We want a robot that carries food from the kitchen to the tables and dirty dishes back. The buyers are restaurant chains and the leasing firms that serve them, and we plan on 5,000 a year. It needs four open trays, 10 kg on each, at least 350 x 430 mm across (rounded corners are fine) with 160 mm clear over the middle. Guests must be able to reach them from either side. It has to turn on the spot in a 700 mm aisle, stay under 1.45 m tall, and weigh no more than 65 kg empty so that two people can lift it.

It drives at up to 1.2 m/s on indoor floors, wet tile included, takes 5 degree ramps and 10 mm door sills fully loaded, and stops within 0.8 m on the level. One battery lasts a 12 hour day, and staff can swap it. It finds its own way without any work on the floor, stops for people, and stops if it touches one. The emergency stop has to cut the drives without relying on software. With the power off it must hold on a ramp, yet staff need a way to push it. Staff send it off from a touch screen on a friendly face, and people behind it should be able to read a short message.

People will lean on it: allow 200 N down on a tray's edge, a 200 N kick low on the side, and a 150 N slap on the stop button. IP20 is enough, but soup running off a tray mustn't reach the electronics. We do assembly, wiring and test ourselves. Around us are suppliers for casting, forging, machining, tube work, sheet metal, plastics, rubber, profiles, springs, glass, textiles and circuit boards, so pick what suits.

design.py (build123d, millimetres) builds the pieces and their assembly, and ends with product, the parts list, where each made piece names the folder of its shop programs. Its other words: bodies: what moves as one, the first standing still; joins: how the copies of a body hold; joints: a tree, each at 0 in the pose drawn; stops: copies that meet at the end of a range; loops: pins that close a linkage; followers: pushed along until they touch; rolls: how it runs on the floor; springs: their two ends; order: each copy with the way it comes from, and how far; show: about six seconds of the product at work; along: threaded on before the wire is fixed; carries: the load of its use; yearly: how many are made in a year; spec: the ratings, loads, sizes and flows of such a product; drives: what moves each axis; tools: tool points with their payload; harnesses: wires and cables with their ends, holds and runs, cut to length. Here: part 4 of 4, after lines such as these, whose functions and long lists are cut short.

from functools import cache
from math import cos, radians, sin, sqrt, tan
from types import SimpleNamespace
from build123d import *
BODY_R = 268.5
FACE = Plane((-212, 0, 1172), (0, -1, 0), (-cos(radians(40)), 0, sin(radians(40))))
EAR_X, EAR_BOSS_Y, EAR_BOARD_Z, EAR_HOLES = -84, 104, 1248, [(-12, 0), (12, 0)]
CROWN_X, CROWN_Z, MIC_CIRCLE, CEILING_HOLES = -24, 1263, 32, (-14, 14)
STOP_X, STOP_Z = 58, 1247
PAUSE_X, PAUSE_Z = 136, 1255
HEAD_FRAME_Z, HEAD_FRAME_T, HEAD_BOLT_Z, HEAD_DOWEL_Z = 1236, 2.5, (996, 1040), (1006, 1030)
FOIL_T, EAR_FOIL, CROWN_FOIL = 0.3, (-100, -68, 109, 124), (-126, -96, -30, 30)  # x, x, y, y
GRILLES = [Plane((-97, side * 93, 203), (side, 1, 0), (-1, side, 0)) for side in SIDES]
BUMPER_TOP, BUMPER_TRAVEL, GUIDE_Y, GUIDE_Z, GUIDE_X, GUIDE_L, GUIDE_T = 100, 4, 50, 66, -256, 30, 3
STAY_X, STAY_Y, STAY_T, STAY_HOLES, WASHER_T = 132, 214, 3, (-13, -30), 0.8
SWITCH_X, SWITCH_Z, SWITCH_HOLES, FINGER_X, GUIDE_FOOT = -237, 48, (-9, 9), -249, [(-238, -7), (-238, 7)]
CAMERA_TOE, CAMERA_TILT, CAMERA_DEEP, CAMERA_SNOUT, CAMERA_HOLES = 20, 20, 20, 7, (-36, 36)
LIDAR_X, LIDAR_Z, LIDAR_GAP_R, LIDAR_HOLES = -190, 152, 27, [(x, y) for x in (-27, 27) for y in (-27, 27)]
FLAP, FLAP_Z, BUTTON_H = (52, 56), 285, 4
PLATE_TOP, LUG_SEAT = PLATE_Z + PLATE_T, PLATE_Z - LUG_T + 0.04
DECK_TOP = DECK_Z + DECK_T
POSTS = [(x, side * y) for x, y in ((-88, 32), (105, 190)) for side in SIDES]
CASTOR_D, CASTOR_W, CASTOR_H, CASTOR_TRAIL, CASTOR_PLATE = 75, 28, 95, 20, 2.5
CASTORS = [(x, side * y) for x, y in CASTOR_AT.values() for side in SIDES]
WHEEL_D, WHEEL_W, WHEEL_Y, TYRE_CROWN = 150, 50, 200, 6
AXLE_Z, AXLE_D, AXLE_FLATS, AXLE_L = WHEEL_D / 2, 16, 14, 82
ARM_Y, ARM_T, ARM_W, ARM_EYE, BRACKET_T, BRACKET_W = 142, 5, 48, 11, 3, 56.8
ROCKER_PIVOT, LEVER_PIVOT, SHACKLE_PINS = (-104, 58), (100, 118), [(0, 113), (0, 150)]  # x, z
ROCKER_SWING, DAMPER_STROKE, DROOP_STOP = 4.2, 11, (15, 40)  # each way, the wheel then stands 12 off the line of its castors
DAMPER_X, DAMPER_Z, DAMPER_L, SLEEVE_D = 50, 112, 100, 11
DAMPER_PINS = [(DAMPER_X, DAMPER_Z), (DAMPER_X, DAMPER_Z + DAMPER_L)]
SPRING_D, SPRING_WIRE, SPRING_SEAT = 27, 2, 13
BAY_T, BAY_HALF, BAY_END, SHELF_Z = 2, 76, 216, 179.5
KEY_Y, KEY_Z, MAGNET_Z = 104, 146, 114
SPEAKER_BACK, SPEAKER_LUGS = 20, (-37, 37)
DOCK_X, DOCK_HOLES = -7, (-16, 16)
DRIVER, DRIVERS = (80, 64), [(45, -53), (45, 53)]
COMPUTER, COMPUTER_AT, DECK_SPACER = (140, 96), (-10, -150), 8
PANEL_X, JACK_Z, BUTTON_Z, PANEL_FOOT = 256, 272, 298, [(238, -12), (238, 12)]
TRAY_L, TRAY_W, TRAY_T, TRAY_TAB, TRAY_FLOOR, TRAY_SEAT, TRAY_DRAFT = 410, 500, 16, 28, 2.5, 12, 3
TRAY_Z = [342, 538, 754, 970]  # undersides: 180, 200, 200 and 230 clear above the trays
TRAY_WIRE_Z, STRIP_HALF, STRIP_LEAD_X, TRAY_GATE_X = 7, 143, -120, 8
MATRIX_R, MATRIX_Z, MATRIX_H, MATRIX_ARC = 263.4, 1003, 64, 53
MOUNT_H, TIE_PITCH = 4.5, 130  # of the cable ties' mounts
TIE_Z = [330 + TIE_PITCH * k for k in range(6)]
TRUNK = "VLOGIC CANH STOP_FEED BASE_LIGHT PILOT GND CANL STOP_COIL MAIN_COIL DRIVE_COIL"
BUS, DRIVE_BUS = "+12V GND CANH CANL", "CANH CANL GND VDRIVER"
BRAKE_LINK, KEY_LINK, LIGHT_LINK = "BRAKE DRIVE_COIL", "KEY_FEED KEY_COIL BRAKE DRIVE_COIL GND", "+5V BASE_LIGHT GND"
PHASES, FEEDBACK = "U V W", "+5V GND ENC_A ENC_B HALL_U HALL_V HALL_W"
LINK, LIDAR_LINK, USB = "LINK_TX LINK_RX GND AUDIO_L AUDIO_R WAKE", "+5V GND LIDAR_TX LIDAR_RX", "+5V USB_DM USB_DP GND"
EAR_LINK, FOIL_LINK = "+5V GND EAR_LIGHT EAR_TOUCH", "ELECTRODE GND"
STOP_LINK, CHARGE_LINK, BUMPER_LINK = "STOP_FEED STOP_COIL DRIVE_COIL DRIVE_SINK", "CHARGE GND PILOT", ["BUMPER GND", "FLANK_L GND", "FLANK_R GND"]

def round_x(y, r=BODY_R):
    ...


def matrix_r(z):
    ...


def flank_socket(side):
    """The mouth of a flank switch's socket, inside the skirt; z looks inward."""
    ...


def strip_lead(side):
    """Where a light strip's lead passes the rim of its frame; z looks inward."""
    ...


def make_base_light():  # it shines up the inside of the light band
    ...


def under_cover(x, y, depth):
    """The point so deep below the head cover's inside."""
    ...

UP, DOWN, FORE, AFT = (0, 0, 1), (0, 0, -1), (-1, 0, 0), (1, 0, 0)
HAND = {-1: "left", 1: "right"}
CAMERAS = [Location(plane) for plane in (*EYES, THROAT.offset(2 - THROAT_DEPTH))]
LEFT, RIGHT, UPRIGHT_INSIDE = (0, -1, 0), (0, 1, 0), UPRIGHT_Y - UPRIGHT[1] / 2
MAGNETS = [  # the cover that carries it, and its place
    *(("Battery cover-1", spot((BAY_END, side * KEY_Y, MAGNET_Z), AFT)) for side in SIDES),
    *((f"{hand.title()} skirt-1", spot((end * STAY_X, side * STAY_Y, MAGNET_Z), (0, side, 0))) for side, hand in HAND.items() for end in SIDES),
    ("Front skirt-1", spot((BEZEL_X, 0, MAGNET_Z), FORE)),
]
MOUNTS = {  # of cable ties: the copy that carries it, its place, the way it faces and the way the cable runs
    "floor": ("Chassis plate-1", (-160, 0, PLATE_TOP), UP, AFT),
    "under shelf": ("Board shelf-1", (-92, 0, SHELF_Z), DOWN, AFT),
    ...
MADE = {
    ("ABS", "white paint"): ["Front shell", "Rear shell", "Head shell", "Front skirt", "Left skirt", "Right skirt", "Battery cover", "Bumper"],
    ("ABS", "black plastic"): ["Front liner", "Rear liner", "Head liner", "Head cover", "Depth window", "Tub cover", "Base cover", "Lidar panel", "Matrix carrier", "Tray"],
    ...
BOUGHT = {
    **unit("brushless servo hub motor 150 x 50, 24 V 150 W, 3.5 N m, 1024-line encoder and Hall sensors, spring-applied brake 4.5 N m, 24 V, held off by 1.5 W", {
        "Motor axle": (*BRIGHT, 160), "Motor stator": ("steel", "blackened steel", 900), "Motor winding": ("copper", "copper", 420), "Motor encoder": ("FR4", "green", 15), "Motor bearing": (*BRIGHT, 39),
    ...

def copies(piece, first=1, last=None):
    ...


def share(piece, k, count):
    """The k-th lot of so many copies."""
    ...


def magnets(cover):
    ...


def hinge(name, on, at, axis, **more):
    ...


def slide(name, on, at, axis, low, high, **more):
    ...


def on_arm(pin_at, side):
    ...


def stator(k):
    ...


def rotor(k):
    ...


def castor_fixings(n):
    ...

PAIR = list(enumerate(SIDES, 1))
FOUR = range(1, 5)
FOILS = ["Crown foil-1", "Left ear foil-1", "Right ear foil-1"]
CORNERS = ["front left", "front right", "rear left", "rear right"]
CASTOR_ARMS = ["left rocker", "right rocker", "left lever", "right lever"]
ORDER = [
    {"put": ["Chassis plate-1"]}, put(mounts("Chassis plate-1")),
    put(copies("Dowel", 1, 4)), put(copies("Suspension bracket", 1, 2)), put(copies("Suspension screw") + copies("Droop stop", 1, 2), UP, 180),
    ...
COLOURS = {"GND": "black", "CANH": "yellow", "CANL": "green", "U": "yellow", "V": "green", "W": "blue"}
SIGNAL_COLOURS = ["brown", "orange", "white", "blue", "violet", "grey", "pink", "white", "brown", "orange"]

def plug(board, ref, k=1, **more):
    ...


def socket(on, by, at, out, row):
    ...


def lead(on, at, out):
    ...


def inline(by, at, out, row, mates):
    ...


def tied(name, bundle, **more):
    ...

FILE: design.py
def column_ties(name, bundle):
    """The holds up a column, and the run through them."""
    holds = {key: hold for k in range(len(TIE_Z)) for key, hold in tied(f"{name} {k}", bundle).items()}
    return holds, {"via": [step for key in holds for step in (key, TIE_PITCH + 1)][:-1], "cover": "ties"}


def wires(nets, a, b, size, amps, first=1):
    """A wire for each net, pin to pin; at end a they start on pin first. Supply wires carry the amps."""
    supply = lambda net: net[0] in "+VUW" and "_" not in net and net != "WAKE" or net in ("GND", "CHARGE", "LAMP")
    colour = lambda k, net: COLOURS.get(net, "red" if supply(net) else SIGNAL_COLOURS[k])
    return [[net, f"{a}.{k + first}", f"{b}.{k + 1}", f"{size} {colour(k, net)}", amps if supply(net) else 0.05] for k, net in enumerate(nets.split())]


def usb(a, b, **more):
    return {"kind": "USB cable", "d": 3.5, "from": a, "to": b, "amps": 0.8, **more}


def harness(name, after, ends, runs, wires=(), holds=None, cables=()):
    return {"name": name, "after": after, "ends": ends, "holds": holds or {}, "runs": runs, "wires": list(wires), "cables": list(cables)}


def jumper(name, after, a, b, way, nets, size, amps, holds=None, cover=None):
    run = ["a", *way, "b"]
    return harness(name, after, {"a": a, "b": b}, [{"via": run, "cover": cover} if cover else run], wires(nets, "a", "b", size, amps), holds)


def computer_side(by, x):
    return socket("Computer-1", by, (x, COMPUTER_AT[1] + COMPUTER[1] / 2, SOCKET_Z), RIGHT, AFT)


def computer_front(by, y):
    return socket("Computer-1", by, (COMPUTER_AT[0] - COMPUTER[0] / 2, y, SOCKET_Z), FORE, RIGHT)


def camera_socket(k):
    back = Plane(CAMERAS[k - 1]).offset(-CAMERA_DEEP)
    return socket(f"Depth camera-{k}", "USB-C", back.origin, -back.z_dir, back.x_dir)


def foil_lead(name, area, side=1):
    return lead(name, under_cover(sum(area[:2]) / 2, side * sum(area[2:]) / 2, FOIL_T + 0.05), DOWN)


def side_harnesses(k, side):
    hand, y, strip = HAND[side].title(), DRIVERS[k - 1][1], make_base_light().faces().sort_by(Axis.X)[-1].center()
    cores = wires(PHASES, "", "phases", "AWG18 silicone", 6) + wires(FEEDBACK, "", "feedback", "AWG26 flex", 0.1) + wires(BRAKE_LINK, "", "brake", "AWG26 flex", 0.1)
    motor, coupling = [[net, f"motor.{pin}", *rest] for pin, (net, _, *rest) in enumerate(cores, 1)], (204, side * 136, 184)  # the light unplugs behind the battery cover
    return [
        harness(f"{hand} motor lead", "@boards",
                {"motor": lead(f"Motor axle-{k}", (0, side * (WHEEL_Y - AXLE_L), AXLE_Z), (0, -side, 0)), "phases": plug("Driver", "J3", k), "feedback": plug("Driver", "J4", k), "brake": plug("Power", f"J{11 + k}")},
                [{"via": ["motor", 160, (-8, side * 76, 80), (-34, side * 48, 108), (-66, side * 34, 124), "post", 46, "fork"], "cover": "braid"}, ["fork", 60, "phases"], ["fork", 70, "feedback"],
                 ["fork", 145, (-25, side * 72, 205), (22, side * 80, 206), f"{HAND[side]} brake", 95, (118, side * 78, 208), "brake"]], motor,
                {"post": {"tie": f"Post-{k}", "at": (POSTS[0][0] + 14, POSTS[k - 1][1], 145), "along": UP}, "fork": {"at": (-55, side * 46, 180), "along": (1, side * 0.5, 1.2)}, **tied(f"{HAND[side]} brake", 2)}),
        jumper(f"{hand} motor supply", "@boards", plug("Power", f"J{3 + k}", keyed="pins at this end, sleeves at the other"), plug("Driver", "J1", k), [52, (99, y - 8, 220)], f"GND V{hand.upper()}>VMOTOR", "AWG16 silicone", 6),
        jumper(f"{hand} drive bus", "@boards", plug("Power", f"J{6 + k}"), plug("Driver", "J2", k), [55, (99, y + 8, 214)], DRIVE_BUS, "AWG24", 0.1, cover="twisted"),
        jumper(f"{hand} light lead", "@boards", inline("JST SM 3", coupling, (0, -side, 0), AFT, f"{hand} base light.b"), plug("Power", f"J{8 + k}"),
               [50, f"{HAND[side]} light", 60, (188, side * 74, 208)], LIGHT_LINK, "AWG24", 0.3, tied(f"{HAND[side]} light", 2.9)),
        jumper(f"{hand} base light", f"@skirt {k}", lead(f"Base light-{k}", (strip.X, side * strip.Y, strip.Z), (strip.Y, -side * strip.X, 0)), inline("JST SM 3", coupling, (0, side, 0), AFT, f"{hand} light lead.a"),
               [95], LIGHT_LINK, "AWG24", 0.3),
        harness(f"{hand} camera", "@sensors", {"camera": camera_socket(k), "computer": {**computer_side("USB-C", -40 + side * 9), "after": "Computer-1"}},
                [["camera", 110, (-165, side * 38, 108), f"{HAND[side]} camera", 275 + 10 * side, (-88, side * 15, 108), (-52, side * 14, 155), (-44 + side * 6, side * 12, 215), (-40 + side * 9, -45, 256), "computer"]],
                holds=tied(f"{HAND[side]} camera", 3.5), cables=[usb("camera", "computer")]),
        jumper(f"{hand} ear", f"Ear board-{k}", plug("Ear", "J1", k, keyed="label"), plug("Head", f"J{1 + k}"), [65, (-90, side * 70, 1246)], f"{EAR_LINK}>EAR_TOUCH_{hand[0]}", "AWG28", 0.25),
        jumper(f"{hand} ear foil", f"Ear board-{k}", plug("Ear", "J2", k), foil_lead(f"{hand} ear foil-1", EAR_FOIL, side), [55, (EAR_X + side * 8, side * 84, 1254), (EAR_X, side * 104, 1258)], FOIL_LINK, "AWG30", 0.01),
    ]


def tray_harnesses(k, z):
    lights, wire_z = [], z + TRAY_WIRE_Z
    for n, side in PAIR:
        strip = lead(f"Tray light-{2 * k - 2 + n}", strip_lead(side).offset(0.1).origin + Vector(0, 0, z), strip_lead(side).z_dir)
        way = [85, (-218, side * 2, wire_z + 12), (-210, side, wire_z), "floor", 140, (-174, side * 22, wire_z), "side", 130]
        tapes = {name: {"by": "tape", "on": f"Tray frame-{k}", "at": (x, side * y, z + TRAY_FLOOR + 1.2), "along": along} for name, x, y, along in (("floor", -186, 5, (2, side, 0)), ("side", -170, 130, RIGHT))}
        lights.append(jumper(f"Tray {k} {HAND[side]} light", f"@shelf {k}", plug("Tray", f"J{2 + n}", k, fitted_in_place=True, keyed="label"), strip, way, "+12V LAMP", "AWG26", 0.1, tapes))
    if k == 1:
        way, holds = [110, (-95, 90, 270), "tray deck", 135, (-215, 25, 262), "tray bus 1", 100], {**tied("tray deck", 3.4), **tied("tray bus 1", 3.4)}
        return [*lights, jumper("Tray bus 1", "@column 1", plug("Control", "J7"), plug("Tray", "J1"), way, BUS, "AWG24", 1, holds, "twisted")]
    return [*lights, jumper(f"Tray bus {k}", "@column 1", plug("Tray", "J2", k - 1), plug("Tray", "J1", k), [z - TRAY_Z[k - 2] - 113, f"tray bus {k}", 100], BUS, "AWG24", 0.75, tied(f"tray bus {k}", 3.4), "twisted")]


def head_harness():
    ports = {"screen": ("USB-C", -180), "throat": ("USB-C", -164), "ceiling": ("JST GH 4", -148), "board": ("JST GH 4", -133)}
    ends = {"screen": socket("Screen panel-1", "USB-C", FACE.from_local_coords((-20, -10, -10.5)), -FACE.y_dir, FACE.x_dir), "throat": camera_socket(3),
            "ceiling": lead("Ceiling camera-1", (CROWN_X - 16, 0, HEAD_FRAME_Z - 8), FORE), "board": plug("Head", "J1"),
            "stop": inline("Micro-Fit 2x2", STOP_PLUG, FORE, RIGHT, "Stop button.a"), "control": plug("Control", "J8"), **{f"{name} port": computer_front(*port) for name, port in ports.items()}}
    ties, rise = column_ties("front", 9)
    holds = {**tied("head deck", 9), **tied("head shoe", 9), **tied("stop deck", 3.4), **tied("nape", 7), **tied("roof", 3.4), **ties,
             "ports": {"at": (-124, -98, 256), "along": RIGHT}, "join": {"at": (-124, -70, 253), "along": (-0.3, 1, 0)},
             "neck": {"at": (-240, -36, 1050), "along": UP}, "crown": {"at": (-122, -36, 1210), "along": (1, 0.4, 0.7)}}
    runs = [*([f"{name} port", length, "ports"] for name, length in zip(ports, (100, 85, 75, 58))), ["ports", 29, "join"], ["control", 145, (-100, 110, 268), "stop deck", 130, (-103, -70, 252), (-112, -84, 253), "join"],
            ["join", 30, "head deck", 53, "head shoe", 115, (-236, -30, 290), "front 0"], rise, ["front 5", 72, "neck", 145, (-210, -48, 1104), "nape", 67, "crown"],
            ["neck", 120, "screen"], ["neck", 130, (-232, -45, 1092), (-222, -28, 1112), (-226, -6, 1103), "throat"], ["crown", 60, "board"], ["crown", 105, (-75, 2, 1224), "ceiling"], ["crown", 112, "roof", 30, "stop"]]
    cores = [[net, str(pin), str(pin), colour, 0.4 * (pin in (1, 4))] for pin, (net, colour) in enumerate(zip(USB.split(), ("red", "white", "green", "black")), 1)]
    cables = [usb(f"{name} port", name, **({} if by == "USB-C" else {"cores": cores})) for name, (by, _) in ports.items()]
    return harness("Head", "@gallows", ends, runs, wires(STOP_LINK, "control", "stop", "AWG24", 0.05), holds, cables)


SOCKET_Z = DECK_TOP + DECK_SPACER + 8
STOP_PLUG = (22, -32, HEAD_FRAME_Z - 10)  # behind the head liner; its half passes the holes of head frame and head cover
SPEAKER_LEADS = {HAND[side]: lead(f"Speaker-{k}", grille.offset(-SPEAKER_BACK - 12).origin, -grille.z_dir) for (k, side), grille in zip(PAIR, GRILLES)}
FLANK_SOCKETS = {HAND[side]: socket(f"Flank switch-{k}", "JST PH 2", at.origin, at.z_dir, at.x_dir) for k, side in PAIR for at in [flank_socket(side)]}
REAR_TIES, REAR_RISE = column_ties("rear", 2.9)
HARNESSES = [
    jumper("Battery lead", "Power board-1", lead("Battery socket-1", (DOCK_X, 0, SHELF_Z), UP), plug("Power", "J1"), [80, (10, 0, 202), "battery", 46], "GND VBAT", "AWG12 silicone", 15, tied("battery", 9.2)),
    jumper("Key switch", "@boards", lead("Key switch-1", (BAY_END - 30, KEY_Y, KEY_Z), FORE), plug("Power", "J3"), [120, (162, 112, 175), (156, 92, 212)], KEY_LINK, "AWG24", 0.15),
    *(one for k, side in PAIR for one in side_harnesses(k, side)),
    harness("Lidar and bumper", "@boards",
            {"lidar": lead("Lidar-1", (LIDAR_X + 31, 0, LIDAR_Z + 12), AFT), "switch": lead("Bumper switch-1", (SWITCH_X + 4, 0, PLATE_TOP + 10), UP), **FLANK_SOCKETS,
             "a": plug("Control", "J2", after="Control board-1"), "b": plug("Control", "J3", after="Control board-1")},
            [["switch", 115, (-226, 16, 66), (-200, 30, 60), (-180, 16, 50), "floor", 185, (-100, 0, 72), (-100, 0, 105), (-114, 0, 160), "under shelf"],
             *([hand, 75 - side * 5, (-152, side * 186, 76), f"{hand} stay", 195 + side * 15, (-STAY_X - 4 - side * 14, side * 196, 136), (-112, side * 170, 158), (-78, side * 120, 168), f"{hand} flank", 110, (-85, side * 62, 172), (-104, side * 30, 170), "under shelf"] for side, hand in HAND.items()),
             ["lidar", 75, "under shelf", 155, (-58, 0, 185), (-52, 30, 230), "fork"], ["fork", 35, "a"], ["fork", 35, "b"]],
            wires(LIDAR_LINK, "lidar", "a", "AWG26", 0.4) + [wire for k, end in enumerate(("switch", *HAND.values())) for wire in wires(BUMPER_LINK[k], "b", end, "AWG26", 0.01, 2 * k + 1)],
            {**tied("floor", 1.7, after="Bumper switch-1"), **tied("left flank", 1.9), **tied("right flank", 1.9), **tied("under shelf", 3.8), "fork": {"at": (-34, 64, 270), "along": (0, 1, 1)},
             **{f"{hand} stay": {"tie": f"Skirt stay-{k + 1}", "at": (-STAY_X - 2.5 - side * 13.5, side * (STAY_Y - 14), 104), "along": UP} for k, (side, hand) in enumerate(HAND.items(), 1)}}),
    harness("Speakers", "@boards", {**SPEAKER_LEADS, "board": plug("Control", "J4", after="Control board-1")}, [["left", 80, (-68, -35, 200), "speakers", 70, (-68, 26, 200), "fork"], ["right", 40, "fork", 95, (-54, 66, 275), "board"]],
            wires("LEFT_P LEFT_N", "board", "left", "AWG22", 1) + wires("RIGHT_N RIGHT_P", "board", "right", "AWG22", 1, 3), {**tied("speakers", 2.9), "fork": {"at": (-56, 48, 222), "along": UP}}),
    jumper("Trunk", "Control board-1", plug("Power", "J6"), plug("Control", "J1"), [190, (95, 20, 262), (62, 70, 290)], TRUNK, "AWG22", 1.3, cover="braid"),
    jumper("Computer supply", "Computer-1", plug("Power", "J11"), computer_side("JST VH 2", 36), [155, (110, -40, 245), (55, -60, 259)], "+12V GND", "AWG20", 2),
    jumper("Computer link", "Computer-1", plug("Control", "J6"), computer_side("JST PH 6", 4), [205, (4, 65, 278), (4, -20, 262)], LINK, "AWG26", 0.05, cover="braid"),
    jumper("Charge lead", "@column 2", lead("Charge socket-1", (PANEL_X - 15.5, 0, JACK_Z), FORE), plug("Power", "J2"), [78, "charge", 100, (132, 16, 252)], CHARGE_LINK, "AWG16 silicone", 8, tied("charge", 6.2)),
    harness("Rear column", "@column 2",
            {"matrix": lead("LED matrix-1", (matrix_r(MATRIX_Z + 54), 0, MATRIX_Z + 54), FORE), "button": lead("Power button-1", (PANEL_X - 22, 0, BUTTON_Z), FORE), "a": plug("Control", "J9"), "b": plug("Control", "J10")},
            [["a", 115, (100, 125, 270), "rear deck"], ["b", 105, (100, 108, 270), "rear deck", 75, "fork", 72, "button"], ["fork", 100, (232, 34, 300), "rear 0"], REAR_RISE, ["rear 5", 105, (238, 20, 1020), "matrix"]],
            wires("+5V MATRIX GND", "a", "matrix", "AWG24", 0.6) + wires("BUTTON GND", "b", "button", "AWG24", 0.01),
            {**tied("rear deck", 3.8), **REAR_TIES, "fork": {"at": (180, 24, 272), "along": (1, 0, 0.7)}}),
    *(one for k, z in enumerate(TRAY_Z, 1) for one in tray_harnesses(k, z)),
    jumper("Pause button", "Head board-1", lead("Pause button-1", (PAUSE_X - 5.5, 0, PAUSE_Z - 13), FORE), plug("Head", "J4"), [130, (90, 28, 1243), (50, 33, 1244)], "PAUSE GND", "AWG28", 0.01),
    jumper("Crown foil", "Head board-1", plug("Head", "J5"), foil_lead("Crown foil-1", CROWN_FOIL), [35, (-106, 10, 1242)], FOIL_LINK, "AWG30", 0.01),
    head_harness(),
    jumper("Stop button", "@head", inline("Micro-Fit 2x2", STOP_PLUG, AFT, RIGHT, "Head.stop"), lead("Stop body-1", (STOP_X, -7.5, STOP_Z - 18), LEFT), [60], STOP_LINK, "AWG24", 0.05),
]

product = {
    "name": "Restaurant serving robot with four trays",
    "yearly": 5000,
    "pieces": {**{name: {"folder": name.lower().replace(" ", "_"), "material": material, "finish": finish} for (material, finish), names in MADE.items() for name in names}, **BOUGHT},
    "bodies": {
        "frame": ["Chassis plate-1"],
        **{f"{HAND[side]} {body}": names for k, side in PAIR for body, names in (
            ("rocker", [f"{HAND[side].title()} rocker-1", f"Pivot lug-{k}", *share("Bush", 2 * k - 1, 4), *castor_fixings(k), f"Short pin-{k}", f"Pin clip-{10 + k}",
                        f"Axle cap-{k}", f"Axle pad-{k}", *share("Axle screw", k, 4), *stator(k)]),
            ("lever", [f"{HAND[side].title()} lever-1", *share("Bush", 2 * k, 4), *castor_fixings(k + 2)]),
            ("shackle", [f"Shackle-{k}", *share("Long pin", k, 5)[3:], *share("Pin clip", k, 5)[3:]]),
            ("wheel", rotor(k)), ("damper", [f"Damper body-{k}", f"Spring collar-{k}", f"Damper sleeve-{k}"]),
            ("damper rod", [f"Damper rod-{k}", f"Bump stop-{k}", f"Rod sleeve-{k}"]))},
        **{f"{corner} {body}": [f"Castor {part}-{k}"] for k, corner in enumerate(CORNERS, 1) for body, part in (("swivel", "fork"), ("castor", "wheel"))},
        "bumper": ["Bumper-1", *copies("Bumper insert", 1, 2), *copies("Guide screw", 1, 2)],
        "bumper switch": ["Switch plunger-1"],
        "stop button": ["Stop button-1"],
        "battery cover": ["Battery cover-1", *magnets("Battery cover-1")],
        "battery latch": ["Latch spindle-1", "Latch tongue-1"],
        "battery": ["Battery-1"],
        "charge flap": ["Charge flap-1"],
    },

    "joins": [
        *([name, on, "press"] for k, side in PAIR for hand in [HAND[side].title()]  # sold 0.1 over their H7 bore, drawn as fitted
          for n, on in enumerate((f"Pivot lug-{k}", f"{hand} rocker-1", f"{hand} lever-1", f"{hand} lever-1"), 4 * k - 3) for name in share("Bush", n, 2)),
        *([f"{sleeve} sleeve-{k}", f"Damper {part}-{k}", "press"] for k, _ in PAIR for sleeve, part in (("Rod", "rod"), ("Damper", "body"))),
        *([f"Pivot lug-{k}", f"{HAND[side].title()} rocker-1", "weld"] for k, side in PAIR),
        *([name, f"Front upright-{k}", "press"] for k, _ in PAIR for name in share("Head dowel", k, 2)),
        *([name, "Chassis plate-1", "press"] for name in copies("Dowel", 1, 4)),
        *([name, "Board shelf-1", "press"] for name in copies("Clinch standoff", 1, 12) + copies("Speaker nut", 1, 4)),
        *([name, "Battery bay-1", "press"] for name in copies("Bay nut", 1, 4)),
        *([name, f"{arm.capitalize()}-1", "press"] for n, arm in enumerate(CASTOR_ARMS, 1) for name in share("Castor stud", n, 4)),
        *([name, f"{liner} liner-1", "glue"] for k, liner in enumerate(("Front", "Rear"), 1) for name in share("Ledge seal", k, 4)),
        *([name, "Front liner-1" if k < 4 else "Head liner-1", "glue"] for k in FOUR for name in share("Sensor window", k, 3)),
        *([name, "Bumper-1", "press"] for name in copies("Bumper insert", 1, 2)),  # knurled, and set with heat
        *([f"Magnet-{k}", on, "glue"] for k, (on, _) in enumerate(MAGNETS, 1)),
        *(join for k, side in PAIR for hand in [HAND[side].title()] for join in (
            [f"Base light-{k}", f"{hand} skirt-1", "glue"], [f"Flank switch-{k}", f"{hand} skirt-1", "glue"],
            [f"{hand} light band-1", f"{hand} skirt-1", "glue"], [f"{hand} ear lens-1", "Head cover-1", "glue"])),
        *([name, f"Tray frame-{k}", "glue"] for k in FOUR for name in share("Tray light", k, 2)),
        *(join for k in FOUR for join in ([f"Tray-{k}", f"Tray frame-{k}", "rests"], [f"Tray mat-{k}", f"Tray-{k}", "rests"])),
        *([f"Tie mount-{k}", on, "glue"] for k, (on, *_) in enumerate(MOUNTS.values(), 1)),
        ["LED matrix-1", "Matrix carrier-1", "glue"], ["Screen tape-1", "Head cover-1", "glue"], ["Screen glass-1", "Screen tape-1", "glue"], ["Head shell-1", "Head cover-1", "glue"],
        ["Depth window-1", "Head shell-1", "glue"], ["Microphone gasket-1", "Head board-1", "glue"], ["Tub seal-1", "Tub cover-1", "glue"],
        *([name, "Head cover-1", "glue"] for name in ("Crown window-1", *FOILS)),
        ["Neck plate-1", "Head frame-1", "weld"],
    ],
    "joints": [
        *(joint for side, hand in HAND.items() for joint in (
            hinge(f"{hand} rocker", "frame", on_arm(ROCKER_PIVOT, side), LEFT, range=[-ROCKER_SWING, ROCKER_SWING], holds_by="load"),
            hinge(f"{hand} lever", "frame", on_arm(LEVER_PIVOT, side), LEFT, range=[-6, 6]),
            hinge(f"{hand} shackle", f"{hand} rocker", on_arm(SHACKLE_PINS[0], side), LEFT, range=[-16, 16]),
            hinge(f"{hand} wheel", f"{hand} rocker", (0, side * WHEEL_Y, AXLE_Z), LEFT),
            hinge(f"{hand} damper", "frame", on_arm(DAMPER_PINS[1], side), LEFT, range=[-4, 4]),
            slide(f"{hand} damper rod", f"{hand} damper", (DAMPER_X, side * ARM_Y, DAMPER_Z + DAMPER_L / 2), UP, -13, 13))),
        *(joint for corner, arm, (x, y) in zip(CORNERS, CASTOR_ARMS, CASTORS) for joint in (
            hinge(f"{corner} swivel", arm, (x, y, CASTOR_H - 11), UP),
            hinge(f"{corner} castor", f"{corner} swivel", (x + CASTOR_TRAIL, y, CASTOR_D / 2), (0, -1, 0)))),
        slide("bumper", "frame", (GUIDE_X + GUIDE_L, 0, GUIDE_Z), AFT, 0, BUMPER_TRAVEL),
        slide("bumper switch", "frame", (SWITCH_X - 4, 0, SWITCH_Z), AFT, 0, BUMPER_TRAVEL),
        slide("stop button", "frame", (STOP_X, 0, STOP_Z + 8), DOWN, 0, 3),  # it latches down, and a twist frees it
        slide("battery cover", "frame", (BAY_END, 0, MAGNET_Z), AFT, 0, 320, loose=True),  # it sticks by its magnets
        slide("charge flap", "frame", (BODY_R, 0, FLAP_Z), AFT, 0, 60, loose=True),  # its soft bead holds behind the shell until it is peeled off
        hinge("battery latch", "frame", (BAY_END, -KEY_Y, KEY_Z), FORE, range=[0, 90], holds_by=["Latch housing-1", "Latch spindle-1"]),
        slide("battery", "frame", (BAY_END, 0, MAGNET_Z), AFT, 0, 270, comes_out=True, after={"battery latch": 90}),
    ],
    "followers": [{"joint": "bumper switch", "between": ["Switch plunger-1", "Bumper-1"], "toward": -1}],
    "loops": [{"between": [f"{hand} {a}", f"{hand} {b}"], "at": on_arm(at, side), "axis": RIGHT}
              for side, hand in HAND.items() for a, b, at in (("shackle", "lever", SHACKLE_PINS[1]), ("damper rod", "rocker", DAMPER_PINS[0]))],
    "stops": [
        *(stop for k, side in PAIR for stop in (
            {"joint": f"{HAND[side]} rocker", "at": -ROCKER_SWING, "between": [f"{HAND[side].title()} rocker-1", f"Droop stop-{k}"]},
            {"joint": f"{HAND[side]} rocker", "at": ROCKER_SWING, "between": [f"Bump stop-{k}", f"Damper body-{k}"]})),
        {"joint": "bumper", "at": 0, "between": ["Guide screw-1", "Bumper bracket-1"]},
        {"joint": "bumper", "at": BUMPER_TRAVEL, "between": ["Bumper-1", "Chassis plate-1"]},
        {"joint": "battery", "at": 0, "between": ["Battery-1", "Battery socket-1"]},
    ],
    "springs": [spring for k, side in PAIR for spring in (
        {"copy": f"Suspension spring-{k}", "from": [f"{HAND[side]} damper rod", (DAMPER_X, side * ARM_Y, DAMPER_Z + SPRING_SEAT)], "to": [f"{HAND[side]} damper", (DAMPER_X, side * ARM_Y, DAMPER_Z + DAMPER_L - SPRING_SEAT)]},
        {"copy": f"Bumper spring-{k}", "from": ["bumper", (GUIDE_X, side * GUIDE_Y, GUIDE_Z)], "to": ["frame", (GUIDE_X + GUIDE_L - GUIDE_T, side * GUIDE_Y, GUIDE_Z)]})],
    # The drives start at 0.5 m/s2 and stop at 1.2 m/s2, in 600 mm. They carry 280 N of the empty robot and 425 N of the laden one.
    # Like the spring brakes, they brake with 4.5 N m at most: at any load it takes 5.1 or more to lift the rear castors
    "drives": [{"joint": f"{HAND[side]} wheel", "by": [f"Motor stator-{k}", f"Motor magnets-{k}"], "rated": 3.5, "peak": 7, "speed": 920, "brake": True} for k, side in PAIR],  # 1.2 m/s; laden, 5 degrees take 3.8 N m, so ramps are short
    "rolls": {"along": FORE, "wheels": [[f"{HAND[side]} wheel", f"Tyre-{k}"] for k, side in PAIR] + [[f"{corner} castor", f"Castor wheel-{k}"] for k, corner in enumerate(CORNERS, 1)]},
    "tools": [{"on": f"Tray-{k}", "at": (0, 0, z + TRAY_T), "payload_kg": 10} for k, z in enumerate(TRAY_Z, 1)],
    "carries": [{"on": [f"Tray-{k}"], "newtons": 100} for k in FOUR],
    "harnesses": HARNESSES,
    "order": ORDER,
    "show": [
        {"move": {"roll": 1000}, "seconds": 2.6},
        {"light": True, "seconds": 1},
        {"move": {f"{corner} swivel": 180 for corner in CORNERS}, "seconds": 0.6},
        {"move": {"roll": 0}, "seconds": 2.2},
    ],
    "spec": {"size": [565, 537, 1290], "grams": 55000, "volts": 25.2, "watts": 50, "ip": 20, "run_hours": 12,
             "loads": [  # a slap on the stop button, a hand that leans on a tray's edge, a kick on a skirt
                 {"on": "Stop body-1", "newtons": 150, "way": DOWN, "at": (STOP_X, 0, STOP_Z + 10)},
                 {"on": "Tray frame-4", "newtons": 200, "way": DOWN, "at": (0, 2 - TRAY_W / 2, TRAY_Z[-1] + TRAY_TAB)},
                 {"on": "Right skirt-1", "newtons": 200, "way": LEFT, "at": (STAY_X, round_x(STAY_X) - 2, MAGNET_Z)}]},
}
